Our mould and prototype customers keep gluing big prints together from pieces, so I want us to build a large, enclosed filament 3D printer. It should make parts up to 850 mm in every direction, with two materials or a coarse and a fine line anywhere in the same part. Whichever isn't printing mustn't mark the work. The finished part comes out of the front in one piece. Think 100 g/h of plastic and 500 mm/s for empty moves. Nozzles need 250 °C, and the bed 90 °C within 45 minutes of a cold start. People will put heavy inserts on the bed, or kneel on it to clean, so it has to carry 80 kg anywhere.

Customers buy 2.85 mm filament on 8 kg spools: 355 mm diameter, 165 wide, 52 bore. One spool of each material rides in the machine and stays dry, because a print often runs a whole weekend, say 60 hours, with nobody there. Power is the usual 400 V three-phase, 16 A, five-pin socket. With the doors shut it gets 2.2 m of width, 2.8 m of depth and 2.4 m of height. It travels in 2-tonne goods lifts and is then pushed into place by hand, over floors that aren't flat.

It stands in an open workshop with people walking past. Fumes get filtered, opening any door stops motion and heating, and nothing may sink onto the part or somebody's hands in a power cut. We'd make about 60 a year. I need the build cost under €40,000, so watch tooling and anything we buy twice. How you make it and who supplies it is up to you.

The designer's answer:

**What moves, and what stands still**

An 850 mm cube sets the layout. I could lower the bed under a gantry at fixed height, but then the lift carries a 65 kg plate plus 80 kg of inserts, and a kneeling person loads the screws off centre. I let the bed stand still and raise the whole XY gantry instead. By my estimate it weighs 110 kg, and that doesn't change as the part grows. The price is that motor cables and feed tubes must climb with the gantry through a third energy chain, and that the bed is only 300 mm above the floor.

Spools and electrics need a bay about 630 mm deep. Beside the chamber it would make the machine 2.58 m wide. Even with X travel cut to 850 mm it would be 2.41 m, against 2.2 m allowed. So the bay goes behind a partition.

Two materials need two nozzles. Two independent carriages would each park clear of the work, but the second adds a slider, belt, gear motor, drive and chain. The cost aim rules that out. I put both heads on one carriage, 75 mm apart, and give each a 5 mm lift, so the idle nozzle rides above the part. The working head comes down onto a hard pin, not onto its actuator. X travel is 1020 mm, of which both nozzles share 1020 − 75 = 945 mm. Y travel is 970 mm and Z 985 mm.

**A gantry that stays up by itself**

Belts or ball screws would need brakes to hold the gantry in a power cut. I use four Tr18x2 screws with bronze nuts. The lead angle is atan(2 / (π × 17)) = 2.1°, so any thread friction above about 0.04 holds the load. The low efficiency is affordable: four 1.27 N m servos at 17% give 4 × 1.27 × 2π × 0.17 / 0.002 ≈ 2700 N, against about 1080 N of weight. One motor for all four would be cheaper, but separate servos with absolute encoders can also level the gantry.

Each screw hangs from a pair of 6201 bearings. Its lower end runs in a sintered bush with 3 mm of room to grow. Four 30 mm hardened bars guide long ball bushings. Their feet and heads bolt to steel pads and shelves that are faced after the frame is welded and stress-relieved, because welded tube alone won't hold the bars parallel.

**Fast axes from one profile**

I want 500 mm/s within 25 mm, which takes 5 m/s². About 44 kg moves in Y by estimate, so that needs 220 N. A 400 W servo with a 10:1 gearbox gives 12 N m on a 28.6 mm pulley radius, about 420 N, and I rate the axis at 410 N. The pulley moves the belt 180 mm a turn, so 600 mm/s is 200 rpm at the gearbox and 2000 rpm at the motor.

One motor drives both Y belts through a cross shaft. That keeps the sides together and saves a servo and its drive. X has two rails, because the nozzle hangs 142 mm below the middle of its beam; each Y beam has one.

All three beams are cut from one 6063 extrusion, 100 x 78 mm. A machine uses 1330 + 2 × 1150 = 3630 mm, or 218 m a year, which shares one die among all of them. Sliders, end blocks and saddles are milled 6061, with seats and threads that a mill reaches from a few sides.

**Pulling stiff filament through three chains**

If the feeder sat at the spool, tube friction would eat its push. I estimate that the bends multiply the pull by ten, still to be tested. A 1.5 N m feed motor on a 7.4 mm wheel radius gives 200 N, and only 20 N would reach the nozzle. So the feeder rides on the head. The spool turns on a thin axle to keep its drag near 1.5 N, which becomes about 15 N at the head.

Two hardened, geared wheels grip the filament. The spring is squeezed 6 mm at 23.3 N/mm, so it gives 140 N. The lever turns that into 140 × 29 / 47.5 ≈ 85 N on the filament.

The hot end is metal right through. Its heat break is titanium, with a neck of 9.3 mm² over 4 mm. At a 200 K difference it leaks about 3 W, where stainless would leak over 7 W. Melting 100 g/h takes roughly 13 W of the 80 W cartridge. The nozzles are 0.6 and 1.0 mm, in case-hardened steel. The air shroud stands only 5 mm from the heater block. PA12 melts near 180 °C, so I have the shroud printed in dearer PEEK, which melts at 343 °C. It is printed since 120 a year doesn't pay for a mould.

**A bed to kneel on**

The bed is 20 mm aluminium tooling plate on nine stainless posts, 400 x 350 mm apart, which stand on the frame's bearers. The worst place is a corner, 245 mm outside the last post. There 785 N × 245 mm on a section 475 mm wide gives about 6 MPa. The middle screw locates the plate. The other eight are shoulder screws with 1.25 mm of play all round, and the corner holes move 0.9 mm at 90 °C.

Three 1400 W mats, one on each phase, heat it. Plate, magnet mat and steel build sheet need about 4.6 MJ for 70 K, so 4200 W takes 18 minutes before losses. The busiest phase carries 6.1 A of heating, 3 A of drives and 2 A of control supply, about 11 A.

**Frame, skin and safety**

Two tonnes leaves room for a welded S235 tube frame. On an uneven floor the machine can rock onto two diagonal castors, which then carry half of its estimated 1550 kg each, 775 kg. That is slightly too much for levelling castors rated at 750 kg, so I buy them rated at 1000 kg each. Their 120 mm heads bolt to plates of 170 x 144 mm under the frame.

At 60 machines a year, pressed or moulded panels don't pay. The skin is 2 mm DC01, laser-cut, folded and powder-coated. That asks for plain bends with relief at the corners. The front windows are toughened glass, drilled before toughening.

Seven doors have coded sensors and the right front door has a guard lock. Two channels drop both contactors, the drives' torque and the heads' supply. A filter unit draws air from a low port in the partition. The spools hang in a gasketed steel store with two drying cartridges.

Motors, rails, belts, bushings, screws, chains and switchgear are catalogue parts.

**Order of assembly**

The welded frame gets its castors, floors, bed and lower bands. The three belt axes are built and tensioned aside, and the two Y axes are then joined to the lift beams inside the frame. Bars and screws go down through the gantry from above, so the roof must still be off. Then come the X beam, carriage and chains, partition, electrics and store, and last the doors, roof, console and back cover.

**Check against the brief**

The model below still lacks the door locks and the drip shutter. It can't be released until both are in.

- Part size: met, 945 x 970 x 985 mm for both nozzles.
- Out of the front: met. The way out is 1188 mm wide between the front screws. With the gantry up, about 950 mm is free between threshold and lift beam, so a part of the full 985 mm would not come out upright.
- Idle nozzle not marking the work: missed. It clears the part by 5 mm, but nothing catches its drips. A shutter must swing under whichever nozzle is raised; how it fits into those 5 mm has to be worked out.
- 500 mm/s: met by calculation, 600 mm/s.
- 100 g/h: heater and feed have the capacity; melting to be tested.
- 250 °C: the hot end is rated 280 °C, and the shroud round its heater block melts only at 343 °C. PEEK softens from about 143 °C, though, so whether the shroud keeps its shape is to be tested. The plastic blower sits flat on its front, so how hot that gets is to be tested too. Bed at 90 °C in 45 minutes: about 20 by calculation, to be tested.
- 80 kg on the bed: met, about 6 MPa at a corner, where tooling plate yields at 100 MPa or more.
- Spools: met, two of the given size. Dryness: to be tested.
- 60 hours: 6 kg at 100 g/h, so one spool lasts. Unattended running is to be tested.
- Supply: met, 11 A of 16 A.
- Space: met, 1956 x 2503 x 2112 mm over pulls, stop button and signal tower.
- Mass: 1550 kg estimated, to be weighed. Castors: met, 775 kg on each of two at worst against a rating of 1000 kg. Pushing by hand: to be tested.
- Fume filtering: to be tested.
- Doors: each one cuts motion and heating; stopping time to be tested, because the axes coast. Locked until the axes stand still, even without power: missed on all six chamber doors.
- Power cut: the gantry stays up by its lead angle, with creep under vibration to be tested. Whether the lift actuators hold the idle head without power is to be tested too.
- €40,000: not costed. The shared extrusion, single carriage, single Y motor, folded skin and catalogue parts serve it.

I accept some weak spots. At mid-height, 220 N sways the four bars by 0.07 mm if their ends are truly clamped and by nearly 0.3 mm if they act as hinges, so fine work may need gentler acceleration. What I don't accept is that only one door locks, and with a magnet that lets go in a power cut: behind the other chamber doors the axes may still coast, and the bed is still hot, when they open. All six chamber doors need guard locks that hold, even without power, until the axes stand still, but always open from inside; they add cost and wiring. How such a lock and its inside release fit into the 27 mm between door and lintel has to be worked out. The thick bed cools too slowly to keep people out that long, so each of these doors carries a hot-surface sign above its handle. Opening the store door to change a spool stops the print. In service the Y belts are retensioned with a long ball-end key, held at 22° through holes in the front lift beam.

design.py (build123d, millimetres) builds the pieces and their assembly, and ends with product, the parts list, where each made piece names the folder of its shop programs. Its other words: bodies: what moves as one, the first standing still; joins: how the copies of a body hold; joints: a tree, each at 0 in the pose drawn; stops: copies that meet at the end of a range; loops: pins that close a linkage; couples: gears, screws, belts and cables; springs: their two ends; cables: drawn only; order: each copy with the way it comes from, and how far; show: about six seconds of the product at work; carries: the load of its use; yearly: how many are made in a year; spec: the ratings, loads, sizes and flows of such a product; drives: what moves each axis; tools: tool points with their payload; harnesses: wires and cables with their ends, holds and runs, cut to length. Part 1 of 8:

FILE: design.py
"""Large-format FFF 3D printer: a fixed heated bed, an XY gantry that climbs on four screws, two heads, a closed chamber."""
import math
from collections import Counter

from build123d import *


# ---- Body: x = 0 is the middle, y = 0 the front face
WIDTH, DEPTH, HEIGHT = 1950, 2400, 1750
HALF = WIDTH / 2
SHEET, SEAM, PANE, PANE_CORNER, BEVEL, LEAD_IN = 2, 4, 8, 2, 13, 1.5
PLINTH_Z, STRIPE_Z, STRIPE_TOP, FASCIA_Z = 45, 269, 329, 1511
STAND_OFF, BAND_GRIP, LONG_BEND = 45, 35, 2.5  # skin to frame; a band's flange on its rail; the side bands' inside radius
EDGE_BREAK, CORNER_RELIEF = 0.3, 2 * SHEET + 0.5  # on cut edges that a hand meets; how far short of a panel's corner its flanges end

# ---- Frame: tubes are (wide, deep, wall)
TUBE, JAMB, SMALL_TUBE, BOW = (80, 120, 4), (180, 100, 5), (40, 60, 3), (80, 40, 3)
FRAME_X, FRAME_FRONT, FRAME_BACK = HALF - STAND_OFF, PANE + STAND_OFF, DEPTH - STAND_OFF
INNER_X, JAMB_X, JAMB_BACK = FRAME_X - TUBE[0], FRAME_X - JAMB[0], FRAME_FRONT + JAMB[1]
RAIL_X = FRAME_X - TUBE[0] / 2
MID_FRONT = 1653
MID_BACK, REAR_FRONT = MID_FRONT + TUBE[1], FRAME_BACK - TUBE[1]
CROSS_Y, BOW_Y = MID_BACK - TUBE[0] / 2, 913
CHAMBER_Y, BAY_Y = (JAMB_BACK + MID_FRONT) / 2, (MID_BACK + REAR_FRONT) / 2
SILL_TOP, FRAME_TOP = STRIPE_Z - SHEET, HEIGHT - 2 * SHEET
FLOOR_Z, PLATE = SILL_TOP - TUBE[1], 15
POST_HEIGHT = FRAME_TOP - PLATE - FLOOR_Z
LINTEL_Z, CATCH_Z, CATCH_DEPTH, CATCH_SCREWS = 1474, 1490, 27, 40
SCREW_LINE = 20  # band screws stand this far inside the frame's faces
LONG_HOLES, SHORT_HOLES = (-645, -215, 215, 645), (-150, 150)
FLOOR_HOLES, BAY_BEARERS = (-800, -500, 500, 800), (1850, 2130)
PANEL_SEAM_X, BACK_ROWS = 400, (400, 920, 1440)
BACK_HOLES = (PANEL_SEAM_X + 15, 880)
PARTITION_FOLD = 30
PARTITION_HOLES = (-810, -540, -340, -120, 120, 340, 540, 810)
PARTITION_ROWS = (FLOOR_Z + TUBE[1] / 2, LINTEL_Z + TUBE[1] / 2)
JAMB_SCREW_X, JAMB_ROWS, JAMB_COVER, JAMB_COVER_AT = 782, (543, 687, 831, 975, 1119, 1263), (116, 1120), (36, -10)
CASTOR_X, CASTOR_INSET, CASTOR_BOLTS, WHEEL_D, WHEEL_WIDTH, WHEEL_TRAIL = 845, 72, 90, 75, 36, 42
CASTOR_HEIGHT = FLOOR_Z - PLATE

# ---- Doors: X runs from the hinge edge, Y inward from the skin, Z from mid height
DOOR_HEIGHT, DOOR_Z = FASCIA_Z - STRIPE_TOP - 2 * SEAM, (FASCIA_Z + STRIPE_TOP) / 2
FRONT_DOOR = HALF - SEAM / 2
SIDE_DOOR = (MID_FRONT - JAMB_BACK - 2 * SHEET - 3 * SEAM) / 2
BAY_DOOR = DEPTH - MID_BACK - SHEET - SEAM
FRONT_DOOR_DEPTH, SIDE_DOOR_DEPTH, DOOR_LIP, DOOR_SWING = 38, 40, 30, 100
DOOR_BEVEL = [(2, 8), (10, 0)]
WINDOW, WINDOW_X, PANE_EDGE, LINER_EDGE = (734, 940), 490, 15, 98
HINGE_Z, HINGE_PIN, KNUCKLE, KNUCKLE_RADII, STRAP = 400, 6, 12, (5, 3), (40, 4)
PIN_SEAT, PIN_EYE = HINGE_PIN - 0.02, HINGE_PIN + 0.1
SEAL_WIDTH, SEAL_SQUEEZE, SEAL_Y, EARTH_TAB_Z = 12, 1.5, 26, 200
CORNER_PIVOT, CORNER_SCREW_X, CORNER_SCREWS = (20, 9), 81, (-45, 0, 45)
EDGE_PIVOT, EDGE_SCREW_Y, EDGE_SCREWS = (9, 9), 72, (-18, 18)
CORNER_ARM, EDGE_ARM, HINGE_FOOT = 50, 24, 6
HEEL, HEEL_TOP, HEEL_CHAMFER, HEEL_CORNER = (6, 12), 8, 5.5, 2  # the stop of a corner hinge, from and to along the door
CORNER_LEAF, EDGE_LEAF = (120, CORNER_ARM + 0.2), (60, EDGE_ARM + 0.2)  # height, and the gap between the knuckles
CORNER_ROWS = [s * HINGE_Z + z for s in (-1, 1) for z in CORNER_SCREWS]
EDGE_ROWS = [s * HINGE_Z + z for s in (-1, 1) for z in EDGE_SCREWS]
FILLER_ROWS = (EDGE_ROWS[0], EDGE_ROWS[-1])
HANDLE, HANDLE_OPENING, HANDLE_X, HANDLE_Z, HANDLE_SCREWS = (27, 60, 254), (36, 184), 63.5, 1218, 218
PULL, PULL_POCKET, PULL_CUTOUT, PULL_Z, SIDE_PULL, BAY_PULL = (50, 121), (34, 93), (40, 104), 1205, 100, 110
CATCH_X, SENSOR_X, LOCK_X, LOCK_Z, LOCK_SCREWS = 72, 140, 166, 1474, (200, 236)  # from the doors' meeting line
SIGN, SIGN_Z = (100, 0.5), 1420  # side and thickness of a warning sign, and its height on the doors

# ---- Console (from its lower left corner) and signal tower
CONSOLE_AT, CONSOLE = (-849, -60, 1515), (448, 104, 264)  # its top flange reaches over the roof
CONSOLE_FOOT, CONSOLE_KNEE, CONSOLE_BOX, CONSOLE_SCREWS = 390, 156, 52, (60, 330)
SCREEN_AT, BEZEL, DISPLAY, SCREEN_CUTOUT = (186, 133), (254, 206), (206, 155), (240, 192)
BUTTON_X, STOP_Z, BUTTON_ROWS, BUTTON_HOLE = 367, 212, (158, 119, 80), 22.3
NECK, NECK_AT, NECK_SCREWS, NECK_WAY = (260, 120), (210, 125), (232, 92), (80, -30)
TOWER_Y, TOWER_TOP, TOWER_D, TOWER_TIER, TOWER_CAP, TOWER_SCREWS = CROSS_Y - SCREW_LINE, 2112, 54, 45, 16, 56

# ---- Bed
TRAVEL_X, TRAVEL_Y, TRAVEL_Z, OVERTRAVEL = 1020, 970, 985, 3
BED, BED_Y, BED_TOP, BUILD_SHEET = (1120, 1070, 20), 825, 300, (1040, 990, 0.5)
BED_PITCH, MAGNET_MAT, BED_SHOULDER, BED_EYES, BED_SINK = (400, 350), 2, (10, 12), (12.5, 8.4), (19, 8.1)
HEATER, BED_INSULATION, PAN_SHEET, BOSS = (1060, 330, 1.5), 25, 1.5, (50, 25)
BED_LEAD_X, BED_EARTH, SLING_HOLES = 150, (-175, 175), (1080, 700)
PAN_Z = BED_TOP - BED[2] - HEATER[2] - BED_INSULATION - PAN_SHEET

# ---- Z axis
BAR_X, SCREW_X, Z_ROWS, BAR_D, SCREW_D, SCREW_LEAD = 672, 603, (230, 1640), 30, 18, 2
Z_X, Z_HALF, GANTRY_Y = (BAR_X + SCREW_X) / 2, (BAR_X - SCREW_X) / 2, sum(Z_ROWS) / 2
Z_BLOCK, Z_BOLTS, SHELF, Z_BEARER = (170, 76, 40), (150, 56), 20, 45
Z_FOOT_Z, Z_HEAD_TOP = FLOOR_Z + PLATE, LINTEL_Z + Z_BLOCK[2]
Z_BEARING, AXIS_BEARING, CIRCLIP = (12, 32, 10), (15, 32, 9), (33.7, 1.3)  # 6201, 6002, the groove of DIN 472
TIGHT, RING_FIT, DOWEL = 0.02, 0.01, 5  # the interference of a press fit, and of a bearing's inner ring (k5)
BEARING_SEAT, SLIDING_SEAT, DOWEL_SEAT, DOWEL_EYE = Z_BEARING[1] - TIGHT, Z_BEARING[1] + 0.02, DOWEL - TIGHT, DOWEL + 0.02
MOTOR, MOTOR_BOLTS, MOTOR_SPIGOT, MOTOR_FLANGE, MOTOR_SHAFT = 60, 49.5, 50, 7, (14, 30)  # servo 60
BELL, BELL_SPIGOT, COUPLING, COUPLING_AT = 64, 2, (32, 32), 16
FOOT_BUSH, BUSH_FIT, SCREW_FLOAT = (12, 18, 16), 0.04, 3  # a screw's lower bearing, its interference (s7), and the room over it
FOOT_JOURNAL, JOURNAL_LEAD = (FOOT_BUSH[0] - 0.06, 22), 1  # the screw's end in it (d8) and its chamfer
SCREW_FOOT, SCREW_SHOULDER = Z_FOOT_Z + Z_BLOCK[2] + SCREW_FLOAT, Z_HEAD_TOP - BELL_SPIGOT - 2 * Z_BEARING[2]
NOZZLE_Z = 303  # the working nozzle, parked just over the sheet
Z_DIP = NOZZLE_Z - BED_TOP - MAGNET_MAT - BUILD_SHEET[2]  # the stop collars are set to let it down onto the sheet
BEAM, BEAM_LENGTH, BEAM_Z = (100, 70, 8), 1540, NOZZLE_Z + 6
BEAM_TOP, CORNER_PLATE, CORNER_BOLTS = BEAM_Z + BEAM[1], 12, [(x, y) for x in (-77.5, 102.5) for y in (-28, 28)]
CORNER_DOWELS = [(x, 0) for x, _ in CORNER_BOLTS[::2]]
BUSH, BUSH_FLANGE, BUSH_BOLTS, NUT, NUT_FLANGE, NUT_BOLTS = (45, 123), (58, 10), 42.4, (28, 44), (48, 12), 26.9
KEY_HOLE, KEY_SLANT = 12, 22  # a ball-end key passes the guide bar at this angle to the Y belts' take-up screws
BUSH_TOP, Z_BUFFER, DOWEL_SLOT = (BUSH[1] + BUSH_FLANGE[1]) / 2, 8, 8
Z_STROKE = LINTEL_Z - SHELF - Z_BUFFER - BUSH_TOP - CORNER_PLATE - BEAM_TOP  # up to the upper buffers

# ---- Belt axes: X runs along the axis, Z from the profile's base toward the slider
PROFILE, PROFILE_WALL, END_BLOCK, END_POCKET = (100, 78), 5, (80, 100, 82), (72, 60, 70)
PULLEY_X, PULLEY_Z, PULLEY_D, PULLEY_WIDTH, PULLEY_TEETH, BELT_PITCH, BELT = 38, 39, 56, 52, 36, 5, (50, 1.5)  # AT5
TIE_SCREWS, TIE_SINK, END_BOLTS, TENSION_Y, TENSION_SINK, BEARING_SINK, KEY = (88, 66), 44, (45, 70), 40, 10, 5, (32, 5, 3)
RAIL, RAIL_Z, RAIL_SEAT, RAIL_PITCH, BLOCK, BLOCK_BOLTS = 15, 24, (17, 1), 60, (61, 34, 28), 26  # rail 15, square block
SLIDER_Z, SLIDER_TOP, SLIDER_WIDTH, SLIDER_BOLT_Y, CLAMP = RAIL_Z + BLOCK[2], 82, 72, 31, (25, 6)
BELT_Z, BUFFER, PULLEY_FLANGE = PULLEY_Z + PULLEY_D / 2, (12, 88, 22), (61, 44, 1)  # a flange: outside, inside, thickness
X_SLIDER, Y_SLIDER, X_RAILS, Y_RAILS, X_TABLE, Y_TABLE, TABLE_DOWEL = 280, 150, (-18, 18), (0,), (-25, 37.5, 100), (-42, 42), 18
X_LENGTH, Y_LENGTH = (t + s + 2 * (BUFFER[0] + OVERTRAVEL) for t, s in ((TRAVEL_X, X_SLIDER), (TRAVEL_Y, Y_SLIDER)))
Y_AXIS_X, Y_AXIS_Z = (X_LENGTH + END_BLOCK[0]) / 2, BEAM_TOP - PULLEY_Z - END_BLOCK[2] / 2
SADDLE = 14
X_AXIS_Z = Y_AXIS_Z + SLIDER_TOP + SADDLE + PROFILE[0] / 2
CHAIN, CHAIN_INSIDE, CHAIN_PITCH, CHAIN_RADIUS, CHAIN_BOLTS = (54, 35), (38, 25), 46, 55, 24
CHAIN_PIN, CHAIN_PLAY, CHAIN_BAR, CHAIN_SWING = 12, 0.1, (14, 3), (-0.5, 50)  # how far a link swings against the next
CHAIN_ANCHOR, CHAIN_END, Z_CHAIN_END, ANCHOR_PIN, END_PIN = 608, 112, 80, 30, 20  # along a chain: the brackets' screws, and how far before them the pins lie
X_CHAIN_X, Y_CHAIN_AT, Z_CHAIN_AT = -688, (797, 1494, NOZZLE_Z + 15), (1727, 285)  # where these lengths begin
TRAY_HOLES, TRAY_WIDTH, GUIDE_HOLES, CHAIN_SOLE, COMB = (-60, 245, 550), 112, (-640, -370, -100), 10, (16, 7)

# ---- Heads: from the tip of the nozzle
HOME = (-TRAVEL_X / 2, BED_Y + TRAVEL_Y / 2, NOZZLE_Z)
HEAD_PITCH, HEAD_WIDTH, HEAD_TOP, HEAD_FRONT, COVER_SHEET, LIFT = 75, 60, 310, -21, 1.2, 5
SPINE_Y, MOUNT_Y, MOUNT_BACK, PLATE_Y, PLATE_BACK = 53, 58, 72, 85, 97
BODY_Z, BODY_TOP, FEED_Z, FEED_X, FEED_TEETH, FEED_WALL, PATH_D = 95, 180, 140, 9, 18, (11, 17), 3.2
FEED_GEARBOX, FEED_BOLTS, LEVER_PIVOT, FEED_SPRING, LEVER_SWING = 36, 26, (-14, 187.5), (15, 158.5, 24), 4
SPRING_COIL, LEVER_PIN, LEVER_THREAD = (12, 2, 7, 30), (6, 25), (5, 6)  # the spring: outside, wire, working coils, free length
HOT_BLOCK_Z, HOT_BLOCK_TOP, NOZZLE_TOP, SINK_Z, CARTRIDGE_Y, THERMO_Y = 8.5, 40.5, 30, 44.5, 9, -7
DOVETAIL, DOVETAIL_PLAY, DOVETAIL_Z, DETENT_Z = (30, 5), 0.04, (110, 200), 188
LIFT_BLOCK_Z, LIFT_RAIL_HOLES, LUG_Z, LIFT_ROD_Y, LIFT_BOLTS = 150, (127.5, 152.5, 177.5), (203, 215), 75, (30, 250)
PROBE_AT, PROBE_ROWS, PROBE_TIES, CARRIAGE_X, CARRIAGE_CHAIN_BOLTS = (-52, 64, 45), (110, 135), (155, 205), (-66, 118), [(-56, 256), (-40, 256)]
COVER_SCREWS, PROBE_SHEET = [(35, 106), (20, HEAD_TOP - 5)], 5
CARRIAGE_TOP, CARRIAGE_TIES, BRACKET, BOX_X, BOX_DEPTH, BOX_Z = 270, (-15, 56), 3, (-130, -30), 85, 232
HOLDER_Y, HOLDER_BOLTS, HOLDER_EYES, EYE_SLOPE = 73, [(HEAD_PITCH / 2, z) for z in (232, 252)], [(22, 384), (38, 384)], 20
EYE_WAY, EYE_DEPTH, EYE_BEVEL = tuple(Vector(0, -1, 0).rotate(Axis.X, -EYE_SLOPE)), 16, 12
EYE_MOUTHS = [Vector(x, (PLATE_Y - HOLDER_Y) / 2, z) + Vector(EYE_WAY) * EYE_DEPTH / 2 for x, z in HOLDER_EYES]
HEAD_BOARD, HEAD_BOARD_AT, HEAD_BOARD_HOLES, BOARD_THICK, BOARD_CORNER = (56, 100), (0, 6.4, 248), [(22, -44), (22, 4), (22, 44), (-22, 44)], 1.6, 2
CARRIAGE_BOARD, CARRIAGE_BOARD_AT, CARRIAGE_BOARD_HOLES = (94, 58), (-81, PLATE_BACK + BRACKET + 8, 265), [(x, y) for x in (-24, 42) for y in (-24, 24)]
WIRE_GROOVE, LEAD_WINDOW, LEAD_WINDOW_AT = (-22, 29), 16, (9, 285)
SOCKET_PEG_X, SOCKET_PITCH, HEAD_SOCKETS = -43, 4.2, [(23, 2), (10, 3)]  # Mini-Fit, middle and pins in a row: unlike, so that the heads' leads can't be swapped

# ---- Rear bay
STORE_X, STORE_Y, STORE_Z, STORE, STORE_SHEET, STORE_LIP = 590, 2017, 345, (337, 414, 1110), 1.5, 20
SPOOL, SPOOL_BORE, SPOOL_ROWS, SPOOL_POST, SPOOL_SEAT, AXLE_D, AXLE_PITCH, HUB_PLAY = (355, 165), 52, (330, 790), (20, 70), 20.5, 24, 1.5, 0.25
FILAMENT, SPOOL_WINDING, OUTLETS, TOP_WAY_Z = 2.85, 310, [(70, -185), (115, -185)], 1610
PORT_AT, PORT_D, EXHAUST_BOLTS, CAMERA_Z, AIR_SENSOR_Z = (-470, 305), 60, 100, 1178, 909
PANEL, PANEL_Z, PANEL_BOLTS = (796, 1130, 3), 900, [(x, z) for x in (-382, 382) for z in (-520, 520)]
DRIVE_PLACES, FILTER_AT, PLATE_EARTH, FRAME_EARTH = [(x, 400) for x in range(-325, 51, 75)], (-300, -425), (-20, -520), (-75, 170)
DIN_RAILS = [((235, 400), 280), ((0, 90), 640), ((0, -160), 640), ((-75, -400), 280)]  # middle and length: control, 24 V, switchgear, terminals
DUCT, DUCT_LENGTH, DUCT_ROWS, DUCT_SLOT, DUCT_PITCH = (40, 80, 2), 668, (225, -35, -285), 12, 25
RISER_X, RISER_Z, RISER_LENGTH = (DUCT_LENGTH + DUCT[0]) / 2 + 2, (DUCT_ROWS[0] + DUCT_ROWS[-1]) / 2, DUCT_ROWS[0] - DUCT_ROWS[-1] + 80
PANEL_TAB, POST_TAB = (-790, 850), (2310, 850)  # earth tabs on the left back panel (x, z) and its post (y, z)
FAN_AT, VENT_AT, FAN_CUTOUT, ISOLATOR_AT, INLET_AT, NETWORK_AT = (-560, 520), (-560, 1300), 177, (-800, 1200), (-800, 520), (-600, 900)

# ---- Cable ways: motor cables and signals each have a lane
GROMMET, TIE_SLOT, TIE_BRIDGE = (20, 25, 29), (10, 4), 8  # grommet: bore, seat, flange
CABLE_RAIL, FRONT_CABLE_RAIL, CABLE_FLANGE, CABLE_RAIL_TOP, LANE = 76, 36, 16, 1586, 18
SIDE_WAY_X, FRONT_WAY_Y, BAY_WAY_Y, BAY_WAY_TOP = 806, JAMB_BACK + FRONT_CABLE_RAIL / 2, 1900, LINTEL_Z + SMALL_TUBE[1] + SHEET
SIDE_TIES, FRONT_TIES = range(320, 1600, 140), range(230, 700, 110)
BAY_MOTOR_TIES = (-660, -545, -430, -355, -70, 5, 135, 265, 395, 525, 660)
BAY_SIGNAL_TIES = (-660, -560, -465, -370, -235, -100, 30, 130, 240, 345, 450, 560, 660)
SIGNAL_RISES = (12, 12, 14, 14, 14, 14, 14, 12, 8, 8, 10.5, 10.5, 10.5)  # of the bundle's middle over the rail, at these ties
SIGNAL_BOW = 185  # free length in which the bundle passes the branches to the controller
FLOOR_TIES, MAINS_TIES = (620, 750, 895, 970, 1100, 1245, 1320, 1410, 1500), [((-560, 2230), (1, 0, 0)), ((-300, 2000), (0, -1, 0))]
GANTRY_WAY, GANTRY_WAY_AT, SIDE_WAY = (32, 110), (818, 1125), (68, 22)  # oblong grommets, wide and high inside
GANTRY_TIES, PLATE_TOP_TIES = [((560, 1300), (1, 0, 0)), ((700, 1300), (1, 0, 0)), ((815, 1400), (0, 0, 1))], [(x, 550) for x in (150, 250, 350)]
LIFT_TIES, LIFT_TIE_Z, TRAY_LANE, TRAY_TIES, BEAM_TIES = range(560, -750, -215), 10, 93, range(545, 0, -115), [(520, 8), (370, 0), (225, 0), (80, 0)]
MOUNT_HOLE, MOUNT_HEIGHT, CORNER_TIE = 6.4, 6, (-53, -30, 52)
LACING_BAR, LACING_X, LACING_Y, LACING_TIES, EXHAUST_TIES = 10, (-730, -675), 2290, (420, 550, 680, 785, 890, 1000, 1120, 1240), (700, 1000, 1300)

UP, DOWN, RIGHT, LEFT, BACK, FRONT = (0, 0, 1), (0, 0, -1), (1, 0, 0), (-1, 0, 0), (0, 1, 0), (0, -1, 0)
PITCH = {3: 0.5, 4: 0.7, 5: 0.8, 6: 1, 8: 1.25, 10: 1.5, 16: 2}
TAP_DRILL = {3: 2.5, 4: 3.3, 5: 4.2, 6: 5, 8: 6.8, 10: 8.5, 16: 14}
ORIGIN, SIDES, CUT = (0, 0, 0), (-1, 1), Mode.SUBTRACT
STEEL, DC01, ALU, PROFILE_ALU, STAINLESS = "mild steel S235", "steel DC01", "aluminium 6061-T6", "aluminium 6063-T6", "stainless steel 304"
CASE_STEEL = "case-hardening steel 16MnCr5"
GREY, DARK, ORANGE, SILVER = "#4b4f50 paint", "#333436 paint", "#d2622d paint", "#cfcfd1 paint"
BLACK, YELLOW, LIGHT = "#1e1e20 plastic", "#e8c01c plastic", "#c9cbcc plastic"
TINTED, LINING, ANODISED = "#08090a glass", "#1c1d1f foam", "black anodised aluminium"
PIECES, PLACES, BODIES, JOINS = {}, {}, {"frame": []}, []
JOINTS, STOPS, LOOPS, COUPLES, DRIVES, SPRINGS, HARNESSES, PORTS = [], [], [], [], [], [], [], {}


# ======== The list of pieces

def made(name, material, finish, **more):
    """Enters the piece that the function below builds as one that the shop makes."""
    PIECES[name] = {"folder": name.lower().replace(" ", "_"), "material": material, "finish": finish, **more}
    return lambda function: function


def bought(name, sold_as, finish, grams, material=STEEL, ports=None, **more):
    """Enters the piece that the function below builds as a catalogue part."""
    PORTS[name] = ports
    PIECES[name] = {"bought": sold_as, "finish": finish, "material": material, "grams": grams, **more}
    return lambda function: function


def port(by, poles, at, out, row=RIGHT, pitch=None):
    """A socket, a row of terminals or a lead of a bought unit."""
    return by, poles, at, out, row, pitch


def threads(d, places, way, length, male=False, pitch=None):
    return [{"male": male, "d": d, "pitch": pitch or PITCH[d], "from": list(at), "to": list(Vector(at) + Vector(way) * length)} for at in places]


# ======== Features; each works on the BuildPart that calls it

def block(x0, x1, y0, y1, z0, z1, mode=Mode.ADD):
    with Locations(((x0 + x1) / 2, (y0 + y1) / 2, (z0 + z1) / 2)):
        Box(abs(x1 - x0), abs(y1 - y0), abs(z1 - z0), mode=mode)


def boss(d, places, way, length, mode=Mode.ADD):
    with Locations(*[Plane(at, z_dir=way) for at in places]):
        Cylinder(d / 2, length, align=(Align.CENTER, Align.CENTER, Align.MIN), mode=mode)


def drill(d, places, way, depth, counterbore=None, countersink=None):
    boss(d, places, way, depth, CUT)
    if counterbore:
        boss(counterbore[0], places, way, counterbore[1], CUT)
    if countersink:
        with Locations(*[Plane(at, z_dir=way) for at in places]):
            Cone(countersink / 2, d / 2, (countersink - d) / 2, align=(Align.CENTER, Align.CENTER, Align.MIN), mode=CUT)


def blind_thread(d, places, way, depth):
    """A thread of that depth; its core hole goes three pitches deeper."""
    drill(TAP_DRILL[d], places, way, depth + math.ceil(3 * PITCH[d]), (d, depth))


def outline(points):
    """A sketch through corners (u, v) or (u, v, radius)."""
    with BuildSketch(mode=Mode.PRIVATE) as sketch:
        Polygon(*[p[:2] for p in points], align=None)
        for radius in sorted({p[2] for p in points if p[2:] and p[2]}):
            corners = [p[:2] for p in points if p[2:] == (radius,)]
            fillet([v for v in sketch.vertices() if any(math.dist((v.X, v.Y), c) < 1e-4 for c in corners)], radius)
    return sketch.sketch


def oblong(w, h, radius=0, at=(0, 0)):
    return [(at[0] + i * w / 2, at[1] + j * h / 2, radius) for i, j in ((-1, -1), (1, -1), (1, 1), (-1, 1))]


def four(w, h, at=(0, 0)):
    return [corner[:2] for corner in oblong(w, h, 0, at)]


def prism(points, axis, start, end, mode=Mode.ADD):
    """Extrudes an outline along X (corners in y, z), Y (x, z) or Z (x, y)."""
    plane, way = {"X": (Plane.YZ.offset(start), RIGHT), "Y": (Plane.XZ.offset(-start), BACK), "Z": (Plane.XY.offset(start), UP)}[axis]
    extrude(plane * outline(points), end - start, dir=way, mode=mode)


def turned(points, mode=Mode.ADD):
    """Revolves an outline (r, z) about Z."""
    revolve(Plane.XZ * outline(points), Axis.Z, mode=mode)


def stepped(steps, start=0, bore=0):
    """A turned piece of (diameter, up to z) steps."""
    levels = [start, *[z for _, z in steps]]
    turned([(bore / 2, start), *[(d / 2, z) for (d, top), low in zip(steps, levels) for z in (low, top)], (bore / 2, levels[-1])])


def bent(line, t, radius=None):
    """The section of a sheet that lies to the left of a line; the inside radius is one thickness unless given."""
    r, ways = radius or t, [(Vector(b) - Vector(a)).normalized() for a, b in zip(line, line[1:])]
    near, far = [], []
    for point, a, b in zip(line, [ways[0], *ways], [*ways, ways[-1]]):
        turn = round(a.cross(b).Z, 6)
        across = Vector(point) + Vector(-a.Y - b.Y, a.X + b.X) * (t / (1 + a.dot(b)))
        radii = (r + t, r) if turn > 0 else (r, r + t) if turn < 0 else (0, 0)
        near.append((*point, radii[0]))
        far.append((across.X, across.Y, radii[1]))
    return near + far[::-1]


def fold(line, axis, start, end, t=SHEET, radius=None):
    prism(bent(line, t, radius), axis, start, end)


def break_edges(builder, size):
    """Chamfers both sides of a sheet's outline; with a size of 0 it stays as the laser leaves it."""
    if size:
        cut = [face for face in builder.faces().filter_by(GeomType.PLANE) if 2 * face.area / face.outer_wire().length < SHEET]
        rims = Counter(edge for face in cut for edge in face.edges())
        chamfer([edge for edge in rims if rims[edge] == 1], size)


def box_tube(section, axis, start, end, radius=None):
    w, h, wall = section
    prism(oblong(w, h, radius or 2 * wall), axis, start, end)
    prism(oblong(w - 2 * wall, h - 2 * wall, radius or wall), axis, start, end, CUT)


def hexagon(across_flats):
    r = across_flats / math.sqrt(3)
    return [(r * math.cos(k * math.pi / 3), r * math.sin(k * math.pi / 3)) for k in range(6)]


def octagon(size, corner):
    a, b = size / 2, size / 2 - corner
    return [(a, -b), (a, b), (b, a), (-b, a), (-a, b), (-a, -b), (-b, -a), (b, -a)]


def tie_slots(places, along, way, depth=SHEET):
    """Pairs of slots through a sheet, with a bridge between them for a cable tie."""
    with Locations(*[Plane(at, x_dir=along, z_dir=way) for at in places]), GridLocations(0, TIE_BRIDGE + TIE_SLOT[1], 1, 2):
        Box(*TIE_SLOT, depth, align=(Align.CENTER, Align.CENTER, Align.MIN), mode=CUT)


def sockets(piece):
    """The mouths of a unit's sockets and terminals."""
    for by, poles, at, out, row, pitch in PORTS[piece].values():
        mouths = {"pluggable 5.08": (5.08 * poles + 1, 9, 8), "pluggable 3.81": (3.81 * poles + 1, 7, 6), "D-sub": (17, 9, 6), "RJ45": (12, 8, 13), "USB-A": (13, 6, 12)}
        with Locations(Plane(at, x_dir=row, z_dir=out)):
            if by in mouths:
                Box(*mouths[by], align=(Align.CENTER, Align.CENTER, Align.MAX), mode=CUT)
            elif by != "lead":
                with GridLocations(pitch or 0, 0, poles if pitch else 1, 1):
                    Cylinder(0.25 * min(pitch, 8) if pitch else 4.1, 7, align=(Align.CENTER, Align.CENTER, Align.MAX), mode=CUT)


def other_hand(part, about=Plane.YZ):
    with BuildPart() as p:
        add(part)
        mirror(about=about, mode=Mode.REPLACE)
    return p.part


def ring(outside, bore, length):
    with BuildPart() as p:
        stepped([(outside, length)], bore=bore)
    return p.part


# ======== Standard parts

STANDARDS = {"Cap screw": "ISO4762", "Button screw": "ISO7380", "Countersunk screw": "ISO10642", "Set screw": "ISO4026", "Tapping screw": "TAPPING",
             "Dowel": "ISO2338", "Thin nut": "ISO4035", "Clinch nut": "CLINCH", "Inner ring": "BEARING", "Outer ring": "BEARING"}


def make_cap_screw(d, length):
    head, key = {3: (5.5, 2.5), 4: (7, 3), 5: (8.5, 4), 6: (10, 5), 8: (13, 6), 10: (16, 8)}[d]
    with BuildPart() as p:
        stepped([(d, 0), (head, d)], -length)
        prism(hexagon(key), "Z", 0.45 * d, d, CUT)
    return p.part


def make_button_screw(d, length):
    head, key = {3: (5.7, 2), 4: (7.6, 2.5), 5: (9.5, 3), 6: (10.5, 4), 8: (14, 5)}[d]
    with BuildPart() as p:
        turned([(0, -length), (d / 2, -length), (d / 2, 0), (head / 2, 0), (head / 2, 0.18 * d, 0.2 * d), (0.22 * head, 0.55 * d), (0, 0.55 * d)])
        prism(hexagon(key), "Z", 0.22 * d, d, CUT)
    return p.part


def make_countersunk_screw(d, length):
    with BuildPart() as p:
        turned([(0, -length), (d / 2, -length), (d / 2, -0.62 * d), (1.12 * d, 0), (0, 0)])
        prism(hexagon({3: 2, 4: 2.5}[d]), "Z", -0.44 * d, 0, CUT)
    return p.part


def make_set_screw(d, length):
    with BuildPart() as p:
        stepped([(d, 0)], -length)
        prism(hexagon(d / 2), "Z", -0.4 * length, 0, CUT)
    return p.part


def make_tapping_screw(d, length):
    with BuildPart() as p:
        turned([(0, -length), (d / 2, -length), (d / 2, 0), (0.96 * d, 0), (0.96 * d, 0.75 * d, 0.4 * d), (0, 0.75 * d)])
    return p.part


def make_dowel(d, length):
    return ring(d, 0, length)


@bought("Circlip", "circlip DIN 472, 32 x 1.2", "blackened steel", 2, "spring steel")
def make_circlip():
    bore, groove, t = AXIS_BEARING[1], CIRCLIP[0], CIRCLIP[1] - 0.1
    with BuildPart() as p:
        stepped([(groove, t)], bore=bore - 4)
        boss(4.8, [(s * 6, 3.6 - bore / 2) for s in SIDES], UP, t)
        block(-3.6, 3.6, -bore, 0, 0, t, CUT)
        drill(2.5, [(s * 6, 3.6 - bore / 2) for s in SIDES], UP, t)
    return p.part


def make_thin_nut(d):
    with BuildPart() as p:
        prism(hexagon(1.5 * d), "Z", 0, d / 2)
        drill(d, [ORIGIN], UP, d)
    return p.part


def make_clinch_nut(d):
    shank, body, height = {4: (5.4, 7.9, 2), 6: (8.7, 11, 4)}[d]
    with BuildPart() as p:
        stepped([(shank, 0), (body, height)], -0.9, d)
    return p.part


def make_inner_ring(number):
    bore, outside, width = {6201: Z_BEARING, 6002: AXIS_BEARING}[number]
    return ring(bore + 0.32 * (outside - bore), bore, width)


def make_outer_ring(number):
    bore, outside, width = {6201: Z_BEARING, 6002: AXIS_BEARING}[number]
    return ring(outside, bore + 0.32 * (outside - bore) + 0.6, width)


# ======== Frame: welded tube, stress-relieved, with pads and shelves machined afterwards

@made("Front post right", STEEL, DARK)
def make_front_post_right():
    middle, level = FRAME_X - JAMB[0] / 2, DOOR_Z - FLOOR_Z
    with BuildPart() as p:
        box_tube(JAMB, "Z", 0, POST_HEIGHT)
        drill(8, [(HALF - CORNER_SCREW_X - middle, 0, level + z) for z in CORNER_ROWS], FRONT, JAMB[1])
        drill(6, [(JAMB_SCREW_X - middle, 0, z - FLOOR_Z) for z in JAMB_ROWS], FRONT, JAMB[1])
        drill(6, [(HALF - EDGE_SCREW_Y - middle, 0, level + z) for z in (0, *EDGE_ROWS)], BACK, JAMB[1])
    return p.part


@made("Front post left", STEEL, DARK)
def make_front_post_left():
    return other_hand(make_front_post_right())


@made("Middle post", STEEL, DARK)
def make_middle_post():
    with BuildPart() as p:
        box_tube(TUBE, "Z", 0, POST_HEIGHT)
        drill(6, [(HALF - EDGE_SCREW_Y - RAIL_X, -TUBE[1] / 2, DOOR_Z - FLOOR_Z + z) for z in (0, *EDGE_ROWS)], BACK, TUBE[1])
        drill(6, [(0, Z_CHAIN_AT[0] - MID_FRONT - TUBE[1] / 2 + s * CHAIN_BOLTS / 2, Z_CHAIN_AT[1] + CHAIN_ANCHOR - FLOOR_Z) for s in SIDES], LEFT, TUBE[0])
    return p.part


@made("Rear post right", STEEL, DARK)
def make_rear_post_right():
    with BuildPart() as p:
        box_tube(TUBE, "Z", 0, POST_HEIGHT)
        drill(8, [(0, DEPTH - CORNER_SCREW_X - REAR_FRONT - TUBE[1] / 2, DOOR_Z - FLOOR_Z + z) for z in CORNER_ROWS], RIGHT, TUBE[0])
        drill(6, [(BACK_HOLES[1] - RAIL_X, 0, z - FLOOR_Z) for z in BACK_ROWS], BACK, TUBE[1])
    return p.part


@made("Rear post left", STEEL, DARK)
def make_rear_post_left():
    return other_hand(make_rear_post_right())


def frame_rail(section, length, top=(), side=(), side_d=6, through=(), under=()):
    """A tube along X with tapped holes in its top (x, y), in its -Y side (x, z) and underneath, and cable ways right through."""
    with BuildPart() as p:
        box_tube(section, "X", -length / 2, length / 2)
        if top:
            drill(6, [(x, y, 0) for x, y in top], UP, section[1])
        if side:
            drill(side_d, [(x, 0, z) for x, z in side], FRONT, section[0])
        if under:
            drill(4, [(x, y, 0) for x, y in under], DOWN, section[1])
        if through:
            drill(16, [(x, y, -section[1] / 2) for x, y in through], UP, section[1])
    return p.part


def band_holes(places):
    return [(x, SCREW_LINE - TUBE[0] / 2) for x in places]


def switch_holes(places, section):
    return [(x + s * CATCH_SCREWS / 2, CATCH_Z - LINTEL_Z - section[1] / 2) for x in places for s in SIDES]


@made("Side rail", STEEL, DARK)
def make_side_rail():
    return frame_rail(TUBE, MID_FRONT - JAMB_BACK, band_holes(LONG_HOLES))


@made("Bay rail", STEEL, DARK)
def make_bay_rail():
    return frame_rail(TUBE, REAR_FRONT - MID_BACK, band_holes(SHORT_HOLES))


@made("Front rail", STEEL, DARK)
def make_front_rail():
    return frame_rail(TUBE, 2 * JAMB_X, band_holes(LONG_HOLES))


@made("Rear rail", STEEL, DARK)
def make_rear_rail():
    return frame_rail(TUBE, 2 * INNER_X, band_holes(LONG_HOLES))


@made("Cross rail", STEEL, DARK)
def make_cross_rail():
    return frame_rail(TUBE, 2 * INNER_X, side=[*[(x, 0) for x in PARTITION_HOLES], (-FRAME_EARTH[0], FRAME_EARTH[1] - PARTITION_ROWS[0])])


@made("Roof rail", STEEL, DARK)
def make_roof_rail():
    tower = [(s * TOWER_SCREWS / 2, TOWER_Y - CROSS_Y) for s in SIDES]
    return frame_rail(TUBE, 2 * INNER_X, [(x, s * SCREW_LINE) for x in LONG_HOLES for s in SIDES] + tower, through=[(0, TOWER_Y - CROSS_Y)])


LIGHT_X, LIGHT_SCREWS = 400, 580


@made("Roof bow", STEEL, DARK)
def make_roof_bow():
    return frame_rail(BOW, 2 * INNER_X, [(x, s * SCREW_LINE) for x in LONG_HOLES for s in SIDES], under=[(i * LIGHT_X + j * LIGHT_SCREWS / 2, 0) for i in SIDES for j in SIDES])


@made("Front lintel", STEEL, DARK)
def make_front_lintel():
    lock = [(x, CATCH_Z - LINTEL_Z - TUBE[1] / 2) for x in LOCK_SCREWS]
    return frame_rail(TUBE, 2 * JAMB_X, side=switch_holes((-SENSOR_X, -CATCH_X, CATCH_X), TUBE) + lock, side_d=4)


@made("Side lintel", STEEL, DARK)
def make_side_lintel():
    return frame_rail(SMALL_TUBE, MID_FRONT - JAMB_BACK, side=switch_holes((-SENSOR_X, -CATCH_X, CATCH_X, SENSOR_X), SMALL_TUBE), side_d=4)


BAY_SWITCH = 120  # catch and sensor, either side of the bay lintel's middle


@made("Bay lintel", STEEL, DARK)
def make_bay_lintel():
    return frame_rail(SMALL_TUBE, REAR_FRONT - MID_BACK, [(s * (BAY_Y - BAY_WAY_Y), 0) for s in SIDES], switch_holes((-BAY_SWITCH, BAY_SWITCH), SMALL_TUBE), side_d=4)


@made("Bearer", STEEL, DARK)
def make_bearer():
    return frame_rail((TUBE[1], TUBE[0], TUBE[2]), 2 * FRAME_X, [(x, 0) for x in FLOOR_HOLES])


@made("Back upright", STEEL, DARK)
def make_back_upright():
    with BuildPart() as p:
        box_tube((SMALL_TUBE[1], SMALL_TUBE[0], SMALL_TUBE[2]), "Z", 0, FRAME_TOP - TUBE[1] - SILL_TOP)
        drill(6, [(s * (BACK_HOLES[0] - PANEL_SEAM_X), 0, z - SILL_TOP) for s in SIDES for z in BACK_ROWS], BACK, SMALL_TUBE[0])
    return p.part


def post_cap(section):
    with BuildPart() as p:
        prism(oblong(section[0], section[1], 2 * section[2]), "Z", 0, PLATE)
        drill(16, [ORIGIN], UP, PLATE)  # M16 for a lifting eye
    return p.part


@made("Front post cap", STEEL, DARK, threads=threads(16, [ORIGIN], UP, PLATE))
def make_front_post_cap():
    return post_cap(JAMB)


@made("Post cap", STEEL, DARK, threads=threads(16, [ORIGIN], UP, PLATE))
def make_post_cap():
    return post_cap(TUBE)


@made("Castor plate", STEEL, DARK)
def make_castor_plate():
    with BuildPart() as p:
        prism(oblong(2 * (FRAME_X - CASTOR_X), 2 * CASTOR_INSET, 8), "Z", 0, PLATE)
        drill(10, four(CASTOR_BOLTS, CASTOR_BOLTS), UP, PLATE)
    return p.part


@made("Z pad", STEEL, DARK)
def make_z_pad():
    with BuildPart() as p:
        prism(oblong(Z_BLOCK[0] + 10, 120, 6, (0, 15)), "Z", 0, PLATE)
        drill(8, four(*Z_BOLTS), UP, PLATE)
    return p.part


@made("Z shelf", STEEL, DARK)
def make_z_shelf():
    with BuildPart() as p:
        prism(oblong(Z_BLOCK[0] + 10, 148, 6, (0, -34)), "Z", 0, SHELF)
        drill(8, four(*Z_BOLTS), UP, SHELF)
        drill(BAR_D + 4, [(s * Z_HALF, 0) for s in SIDES], UP, SHELF)
    return p.part


@made("Bed boss", STEEL, DARK, threads=threads(16, [ORIGIN], UP, BOSS[1]))
def make_bed_boss():
    r, h = BOSS[0] / 2, BOSS[1]
    with BuildPart() as p:
        turned([(8, 0), (r, 0), (r, h - 1), (r - 1, h), (8, h)])
    return p.part


def cable_rail(width, start, end, ties):
    """A channel along X, flanges down, with its top on z = 0."""
    fold([(width / 2, -CABLE_FLANGE), (width / 2, 0), (-width / 2, 0), (-width / 2, -CABLE_FLANGE)], "X", start, end)
    tie_slots(ties, RIGHT, DOWN)


@made("Side cable rail", DC01, DARK)
def make_side_cable_rail():
    with BuildPart() as p:
        cable_rail(CABLE_RAIL, JAMB_BACK, MID_BACK - TUBE[0], [(y, s * LANE, 0) for y in SIDE_TIES for s in SIDES])
    return p.part


@made("Front cable rail", DC01, DARK)
def make_front_cable_rail():
    with BuildPart() as p:
        cable_rail(FRONT_CABLE_RAIL, 30 - JAMB_X, JAMB_X - 30, [(s * x, 0, 0) for x in FRONT_TIES for s in SIDES])
    return p.part


LINTEL_FACE_X, LINTEL_FACE_Y = HALF - SIDE_DOOR_DEPTH - CATCH_DEPTH, PANE + FRONT_DOOR_DEPTH + CATCH_DEPTH
LINTEL_X = LINTEL_FACE_X - SMALL_TUBE[0] / 2


@made("Bay cable rail", DC01, DARK)
def make_bay_cable_rail():
    with BuildPart() as p:
        cable_rail(CABLE_RAIL, -LINTEL_FACE_X + 4, LINTEL_FACE_X - 4, [(x, -LANE, 0) for x in BAY_MOTOR_TIES] + [(x, LANE, 0) for x in BAY_SIGNAL_TIES])
        for i in SIDES:  # the flanges end short of the lintels
            for j in SIDES:
                block(i * (LINTEL_FACE_X - SMALL_TUBE[0] - 4), i * HALF, j * (CABLE_RAIL / 2 - 3 * SHEET), j * CABLE_RAIL, -CABLE_FLANGE, 0, CUT)
        drill(7, [(s * LINTEL_X, 0) for s in SIDES], DOWN, SHEET)
    return p.part


@made("Lacing bar", STEEL, DARK)
def make_lacing_bar():
    return ring(LACING_BAR, 0, FRAME_TOP - TUBE[1] - SILL_TOP)


@bought("Grommet", "quick-fit rubber grommet, bore 20, for a hole of 25", "black rubber", 4, "rubber EPDM")
def make_grommet():
    bore, seat, flange = (d / 2 for d in GROMMET)
    with BuildPart() as p:
        turned([(bore, -3), (flange, -3, 1.5), (flange, 0), (seat, 0), (seat, SHEET), (seat + 1, SHEET), (seat + 1, SHEET + 1), (seat - 0.5, SHEET + 4), (bore, SHEET + 4)])
    return p.part


def oblong_way(size, grow):
    """The sketch of a round-ended cable way."""
    with BuildSketch(mode=Mode.PRIVATE) as slot:
        SlotOverall(max(size) + grow, min(size) + grow, rotation=90 * (size[1] > size[0]))
    return slot.sketch


def oblong_grommet(size):
    _, seat, flange = (d - GROMMET[0] for d in GROMMET)
    with BuildPart() as p:
        for grow, z0, z1, mode in ((flange, -3, 0, Mode.ADD), (seat, 0, SHEET, Mode.ADD), (flange, SHEET, SHEET + 3, Mode.ADD), (0, -3, SHEET + 3, CUT)):
            extrude(Plane.XY.offset(z0) * oblong_way(size, grow), z1 - z0, mode=mode)
    return p.part


@bought("Oblong grommet", "oblong rubber grommet, 32 x 110 inside", "black rubber", 14, "rubber EPDM")
def make_oblong_grommet():
    return oblong_grommet(GANTRY_WAY)


@bought("Side grommet", "oblong rubber grommet, 22 x 68 inside", "black rubber", 8, "rubber EPDM")
def make_side_grommet():
    return oblong_grommet(SIDE_WAY)


def tie_mount(wall):
    """Its split stem snaps in behind a wall of that thickness."""
    r, barb = MOUNT_HOLE / 2, -wall - 0.1
    with BuildPart() as p:
        prism(oblong(18, 10, 2), "Z", 0, MOUNT_HEIGHT)
        block(-5, 5, -5, 5, 1.5, MOUNT_HEIGHT - 1.5, CUT)
        turned([(0, 0), (r, 0), (r, barb), (r + 0.4, barb), (r - 0.8, barb - 3), (0, barb - 3)])
        block(-1.6, 1.6, -5, 5, barb - 3, 0, CUT)
    return p.part


@bought("Tie mount", "push-in mount for cable ties, for a hole of 6.4 in a wall of 8", BLACK, 1, "PA6")
def make_tie_mount():
    return tie_mount(BEAM[2])


@bought("Short tie mount", "push-in mount for cable ties, for a hole of 6.4 in a wall of 5", BLACK, 1, "PA6")
def make_short_tie_mount():
    return tie_mount(PROFILE_WALL)


CASTOR = "levelling castor 75 mm, 1000 kg, 132 high"


@bought("Castor", CASTOR, "#d8d8d4 paint", 2000, ALU)
def make_castor():
    with BuildPart() as p:
        prism([(-62, 28, 8), (-20, 20), (-5, 10), (62, 10, 4), (72, 50), (42, 112), (-42, 112), (-62, 70)], "X", -35, 35)
        block(-WHEEL_WIDTH / 2 - 1, WHEEL_WIDTH / 2 + 1, -70, -2, 0, WHEEL_D + 4, CUT)
        boss(12, [(-37, -WHEEL_TRAIL, WHEEL_D / 2)], RIGHT, 74)
        boss(56, [(0, 30, 7)], UP, 4)  # the levelling pad, wound up
        boss(80, [(0, 0, 112)], UP, CASTOR_HEIGHT - 120)
        prism(oblong(120, 120, 10), "Z", CASTOR_HEIGHT - 8, CASTOR_HEIGHT)
        drill(11, [(x, y, CASTOR_HEIGHT) for x, y in four(CASTOR_BOLTS, CASTOR_BOLTS)], DOWN, 8)
        for s in SIDES:
            prism([(s * 25, 112), (s * 25, 70), (s * 35, 52), (s * 40, 52), (s * 40, 112)], "Y", -70, 80, CUT)
    return p.part


@bought("Castor wheel", CASTOR, BLACK, 200, "PA6")
def make_castor_wheel():
    r, w = WHEEL_D / 2, WHEEL_WIDTH / 2
    with BuildPart() as p:
        side = [(6.05, w), (11, w), (13, w - 4), (r - 14, w - 4), (r - 12, w), (r, w, 4)]  # hub, web, rim and tread
        turned([(u, s * v, *radius) for s in SIDES for u, v, *radius in side[::-s]])
    return p.part


# ======== Skin: bands, fillers, floors, partition, roof and back

PLINTH, STRIPE, FASCIA = (STRIPE_Z - PLINTH_Z, True, 25), (STRIPE_TOP - STRIPE_Z, False, 0), (HEIGHT - FASCIA_Z, True, 0)  # height, screwed on top, room behind the free flange


def band_channel(band, start, end, depth, posts, screws=LONG_HOLES, radius=None):
    """A channel along X with its face on y = 0; one flange reaches over the rail and is notched round the posts."""
    (height, on_top, room), short, long = band, depth - SHEET, depth + BAND_GRIP
    fold([(long if on_top else short - room, height), (0, height), (0, 0), (short - room if on_top else long, 0)], "X", start, end, radius=radius)
    for a, b in posts:
        block(a - 2, b + 2, short, long, 0, height, CUT)
    drill(7, [(x, depth + SCREW_LINE) for x in screws], UP, height)


def front_band(band, depth, bevel):
    height, (tip, rise), (root, _) = band[0], *bevel
    band_channel(band, -HALF + root + 2, HALF - root - 2, depth, [(-HALF, -JAMB_X), (JAMB_X, HALF)])
    for s in SIDES:
        block(s * FRAME_X, s * HALF, BEVEL + 1, depth, 0, height, CUT)
    fold([(-HALF + tip, rise), (-HALF + root, 0), (HALF - root, 0), (HALF - tip, rise)], "Z", CORNER_RELIEF, height - CORNER_RELIEF)


def side_band(band, start, edge):
    with BuildPart() as p:
        band_channel(band, start, DEPTH, STAND_OFF, [(0, JAMB_BACK), (MID_FRONT, MID_BACK), (REAR_FRONT, DEPTH)], SIDE_SCREWS, LONG_BEND)
        break_edges(p, edge)
    return p.part

def back_band(band, edge, uprights=True):
    notches = [(s * PANEL_SEAM_X - SMALL_TUBE[1] / 2, s * PANEL_SEAM_X + SMALL_TUBE[1] / 2) for s in SIDES if uprights]
    with BuildPart() as p:
        band_channel(band, -HALF + 3, HALF - 3, STAND_OFF, [(-HALF, -INNER_X), (INNER_X, HALF), *notches])
        for s in SIDES:
            for z in (0, band[0] - 5):
                block(s * FRAME_X, s * HALF, 0, STAND_OFF, z, z + 5, CUT)
        break_edges(p, edge)
    return p.part


@made("Front plinth", DC01, SILVER)
def make_front_plinth(edge=EDGE_BREAK):
    with BuildPart() as p:
        front_band(PLINTH, FRAME_FRONT, [(0, BEVEL), (BEVEL, 0)])
        break_edges(p, edge)
    return p.part


@made("Front stripe", DC01, ORANGE)
def make_front_stripe(edge=EDGE_BREAK):
    with BuildPart() as p:
        front_band(STRIPE, FRAME_FRONT, [(0, BEVEL), (BEVEL, 0)])
        break_edges(p, edge)
    return p.part


NECK_ON_FASCIA = (CONSOLE_AT[0] + NECK_AT[0], CONSOLE_AT[2] + NECK_AT[1] - FASCIA_Z)


def neck_holes(at, d, y, depth, way=40):
    drill(d, [(x, y, z) for x, z in four(*NECK_SCREWS, at)], BACK, depth)
    drill(way, [(at[0] + NECK_WAY[0], y, at[1] + NECK_WAY[1])], BACK, depth)  # the console's cables


@made("Front fascia", DC01, DARK)
def make_front_fascia(edge=EDGE_BREAK):
    with BuildPart() as p:
        front_band(FASCIA, STAND_OFF, DOOR_BEVEL)
        break_edges(p, edge)
        neck_holes(NECK_ON_FASCIA, 8.7, 0, SHEET)
    return p.part


@made("Fascia pane", "soda-lime glass", TINTED)
def make_fascia_pane():  # toughened by a glazier after drilling
    with BuildPart() as p:
        prism(oblong(WIDTH - 2 * PANE_EDGE, HEIGHT - FASCIA_Z, PANE_CORNER, (0, (HEIGHT - FASCIA_Z) / 2)), "Y", 0, PANE)
        neck_holes(NECK_ON_FASCIA, 10, 0, PANE)
    return p.part


@made("Right plinth", DC01, SILVER)
def make_right_plinth(edge=EDGE_BREAK):
    return side_band(PLINTH, BEVEL + 3, edge)


@made("Right stripe", DC01, ORANGE)
def make_right_stripe(edge=EDGE_BREAK):
    return side_band(STRIPE, BEVEL + 3, edge)


FILLER_FRONT = 23  # clear of the front door's bevel as it swings


@made("Right fascia", DC01, GREY)
def make_right_fascia(edge=EDGE_BREAK):
    return side_band(FASCIA, FILLER_FRONT, edge)


@made("Left plinth", DC01, SILVER)
def make_left_plinth(edge=EDGE_BREAK):
    return other_hand(make_right_plinth(edge))


@made("Left stripe", DC01, ORANGE)
def make_left_stripe(edge=EDGE_BREAK):
    return other_hand(make_right_stripe(edge))


@made("Left fascia", DC01, GREY)
def make_left_fascia(edge=EDGE_BREAK):
    return other_hand(make_right_fascia(edge))


@made("Back plinth", DC01, SILVER)
def make_back_plinth(edge=EDGE_BREAK):
    return back_band(PLINTH, edge)


@made("Back stripe", DC01, ORANGE)
def make_back_stripe(edge=EDGE_BREAK):
    return back_band(STRIPE, edge)


@made("Back fascia", DC01, GREY)
def make_back_fascia(edge=EDGE_BREAK):
    return back_band(FASCIA, edge, uprights=False)


def lintel_notches(y0, y1):
    for s in SIDES:
        block(-2 * STAND_OFF, -SIDE_DOOR_DEPTH - CATCH_DEPTH + 5, y0, y1, s * (LINTEL_Z - DOOR_Z - 5), s * DOOR_HEIGHT, CUT)


@made("Front filler", DC01, GREY)
def make_front_filler(edge=EDGE_BREAK):
    h, back = DOOR_HEIGHT / 2, JAMB_BACK + SHEET
    with BuildPart() as p:
        fold([(0, FILLER_FRONT), (0, back), (-2 * STAND_OFF, back)], "Z", -h + 2 * SHEET, h - 2 * SHEET)
        fold([(-STAND_OFF, -h), (0, -h), (0, h), (-STAND_OFF, h)], "Y", FILLER_FRONT, back - 2 * SHEET)
        block(-STAND_OFF, -SHEET, FILLER_FRONT, FRAME_FRONT + 4, -h, h, CUT)
        for s in SIDES:
            block(-SHEET, 0, FILLER_FRONT, FRAME_FRONT + 2, s * (h - 6), s * h)
            block(-SHEET, 0, FRAME_FRONT + 2, FRAME_FRONT + 4, s * (h - 5), s * h, CUT)  # bend relief
        lintel_notches(back - SHEET, back)
        break_edges(p, edge)
        drill(6.6, [(-EDGE_SCREW_Y, back, z) for z in (0, *EDGE_ROWS)], FRONT, SHEET)
    return p.part


@made("Middle filler", DC01, GREY)
def make_middle_filler(edge=EDGE_BREAK):
    w = TUBE[1] / 2 + SHEET
    with BuildPart() as p:
        fold([(-2 * STAND_OFF, -w), (0, -w), (0, w), (-2 * STAND_OFF, w)], "Z", -DOOR_HEIGHT / 2, DOOR_HEIGHT / 2)
        lintel_notches(-w, w)
        break_edges(p, edge)
        for way, rows in ((FRONT, (0, *EDGE_ROWS)), (BACK, FILLER_ROWS)):
            drill(6.6, [(-EDGE_SCREW_Y, 0, z) for z in rows], way, w)
    return p.part


@made("Jamb cover", DC01, DARK)
def make_jamb_cover():
    with BuildPart() as p:
        prism(oblong(*JAMB_COVER, 3, JAMB_COVER_AT), "Y", -SHEET / 2, SHEET / 2)
        drill(6.6, [(0, -SHEET, z - DOOR_Z) for z in JAMB_ROWS], BACK, 2 * SHEET)
    return p.part


@made("Threshold", DC01, DARK)
def make_threshold():
    with BuildPart() as p:
        fold([(14, 71), (0, 71), (0, 0), (BAND_GRIP, 0)], "X", -JAMB_X + 2, JAMB_X - 2)
        drill(7, [(x, SCREW_LINE) for x in LONG_HOLES], UP, SHEET)
    return p.part


BED_POSTS = [(i * BED_PITCH[0], j * BED_PITCH[1]) for j in (-1, 0, 1) for i in (-1, 0, 1)]
CHAMBER_BEARERS = (Z_ROWS[0] + Z_BEARER, BED_Y - BED_PITCH[1], BED_Y, BED_Y + BED_PITCH[1], Z_ROWS[1] - Z_BEARER)
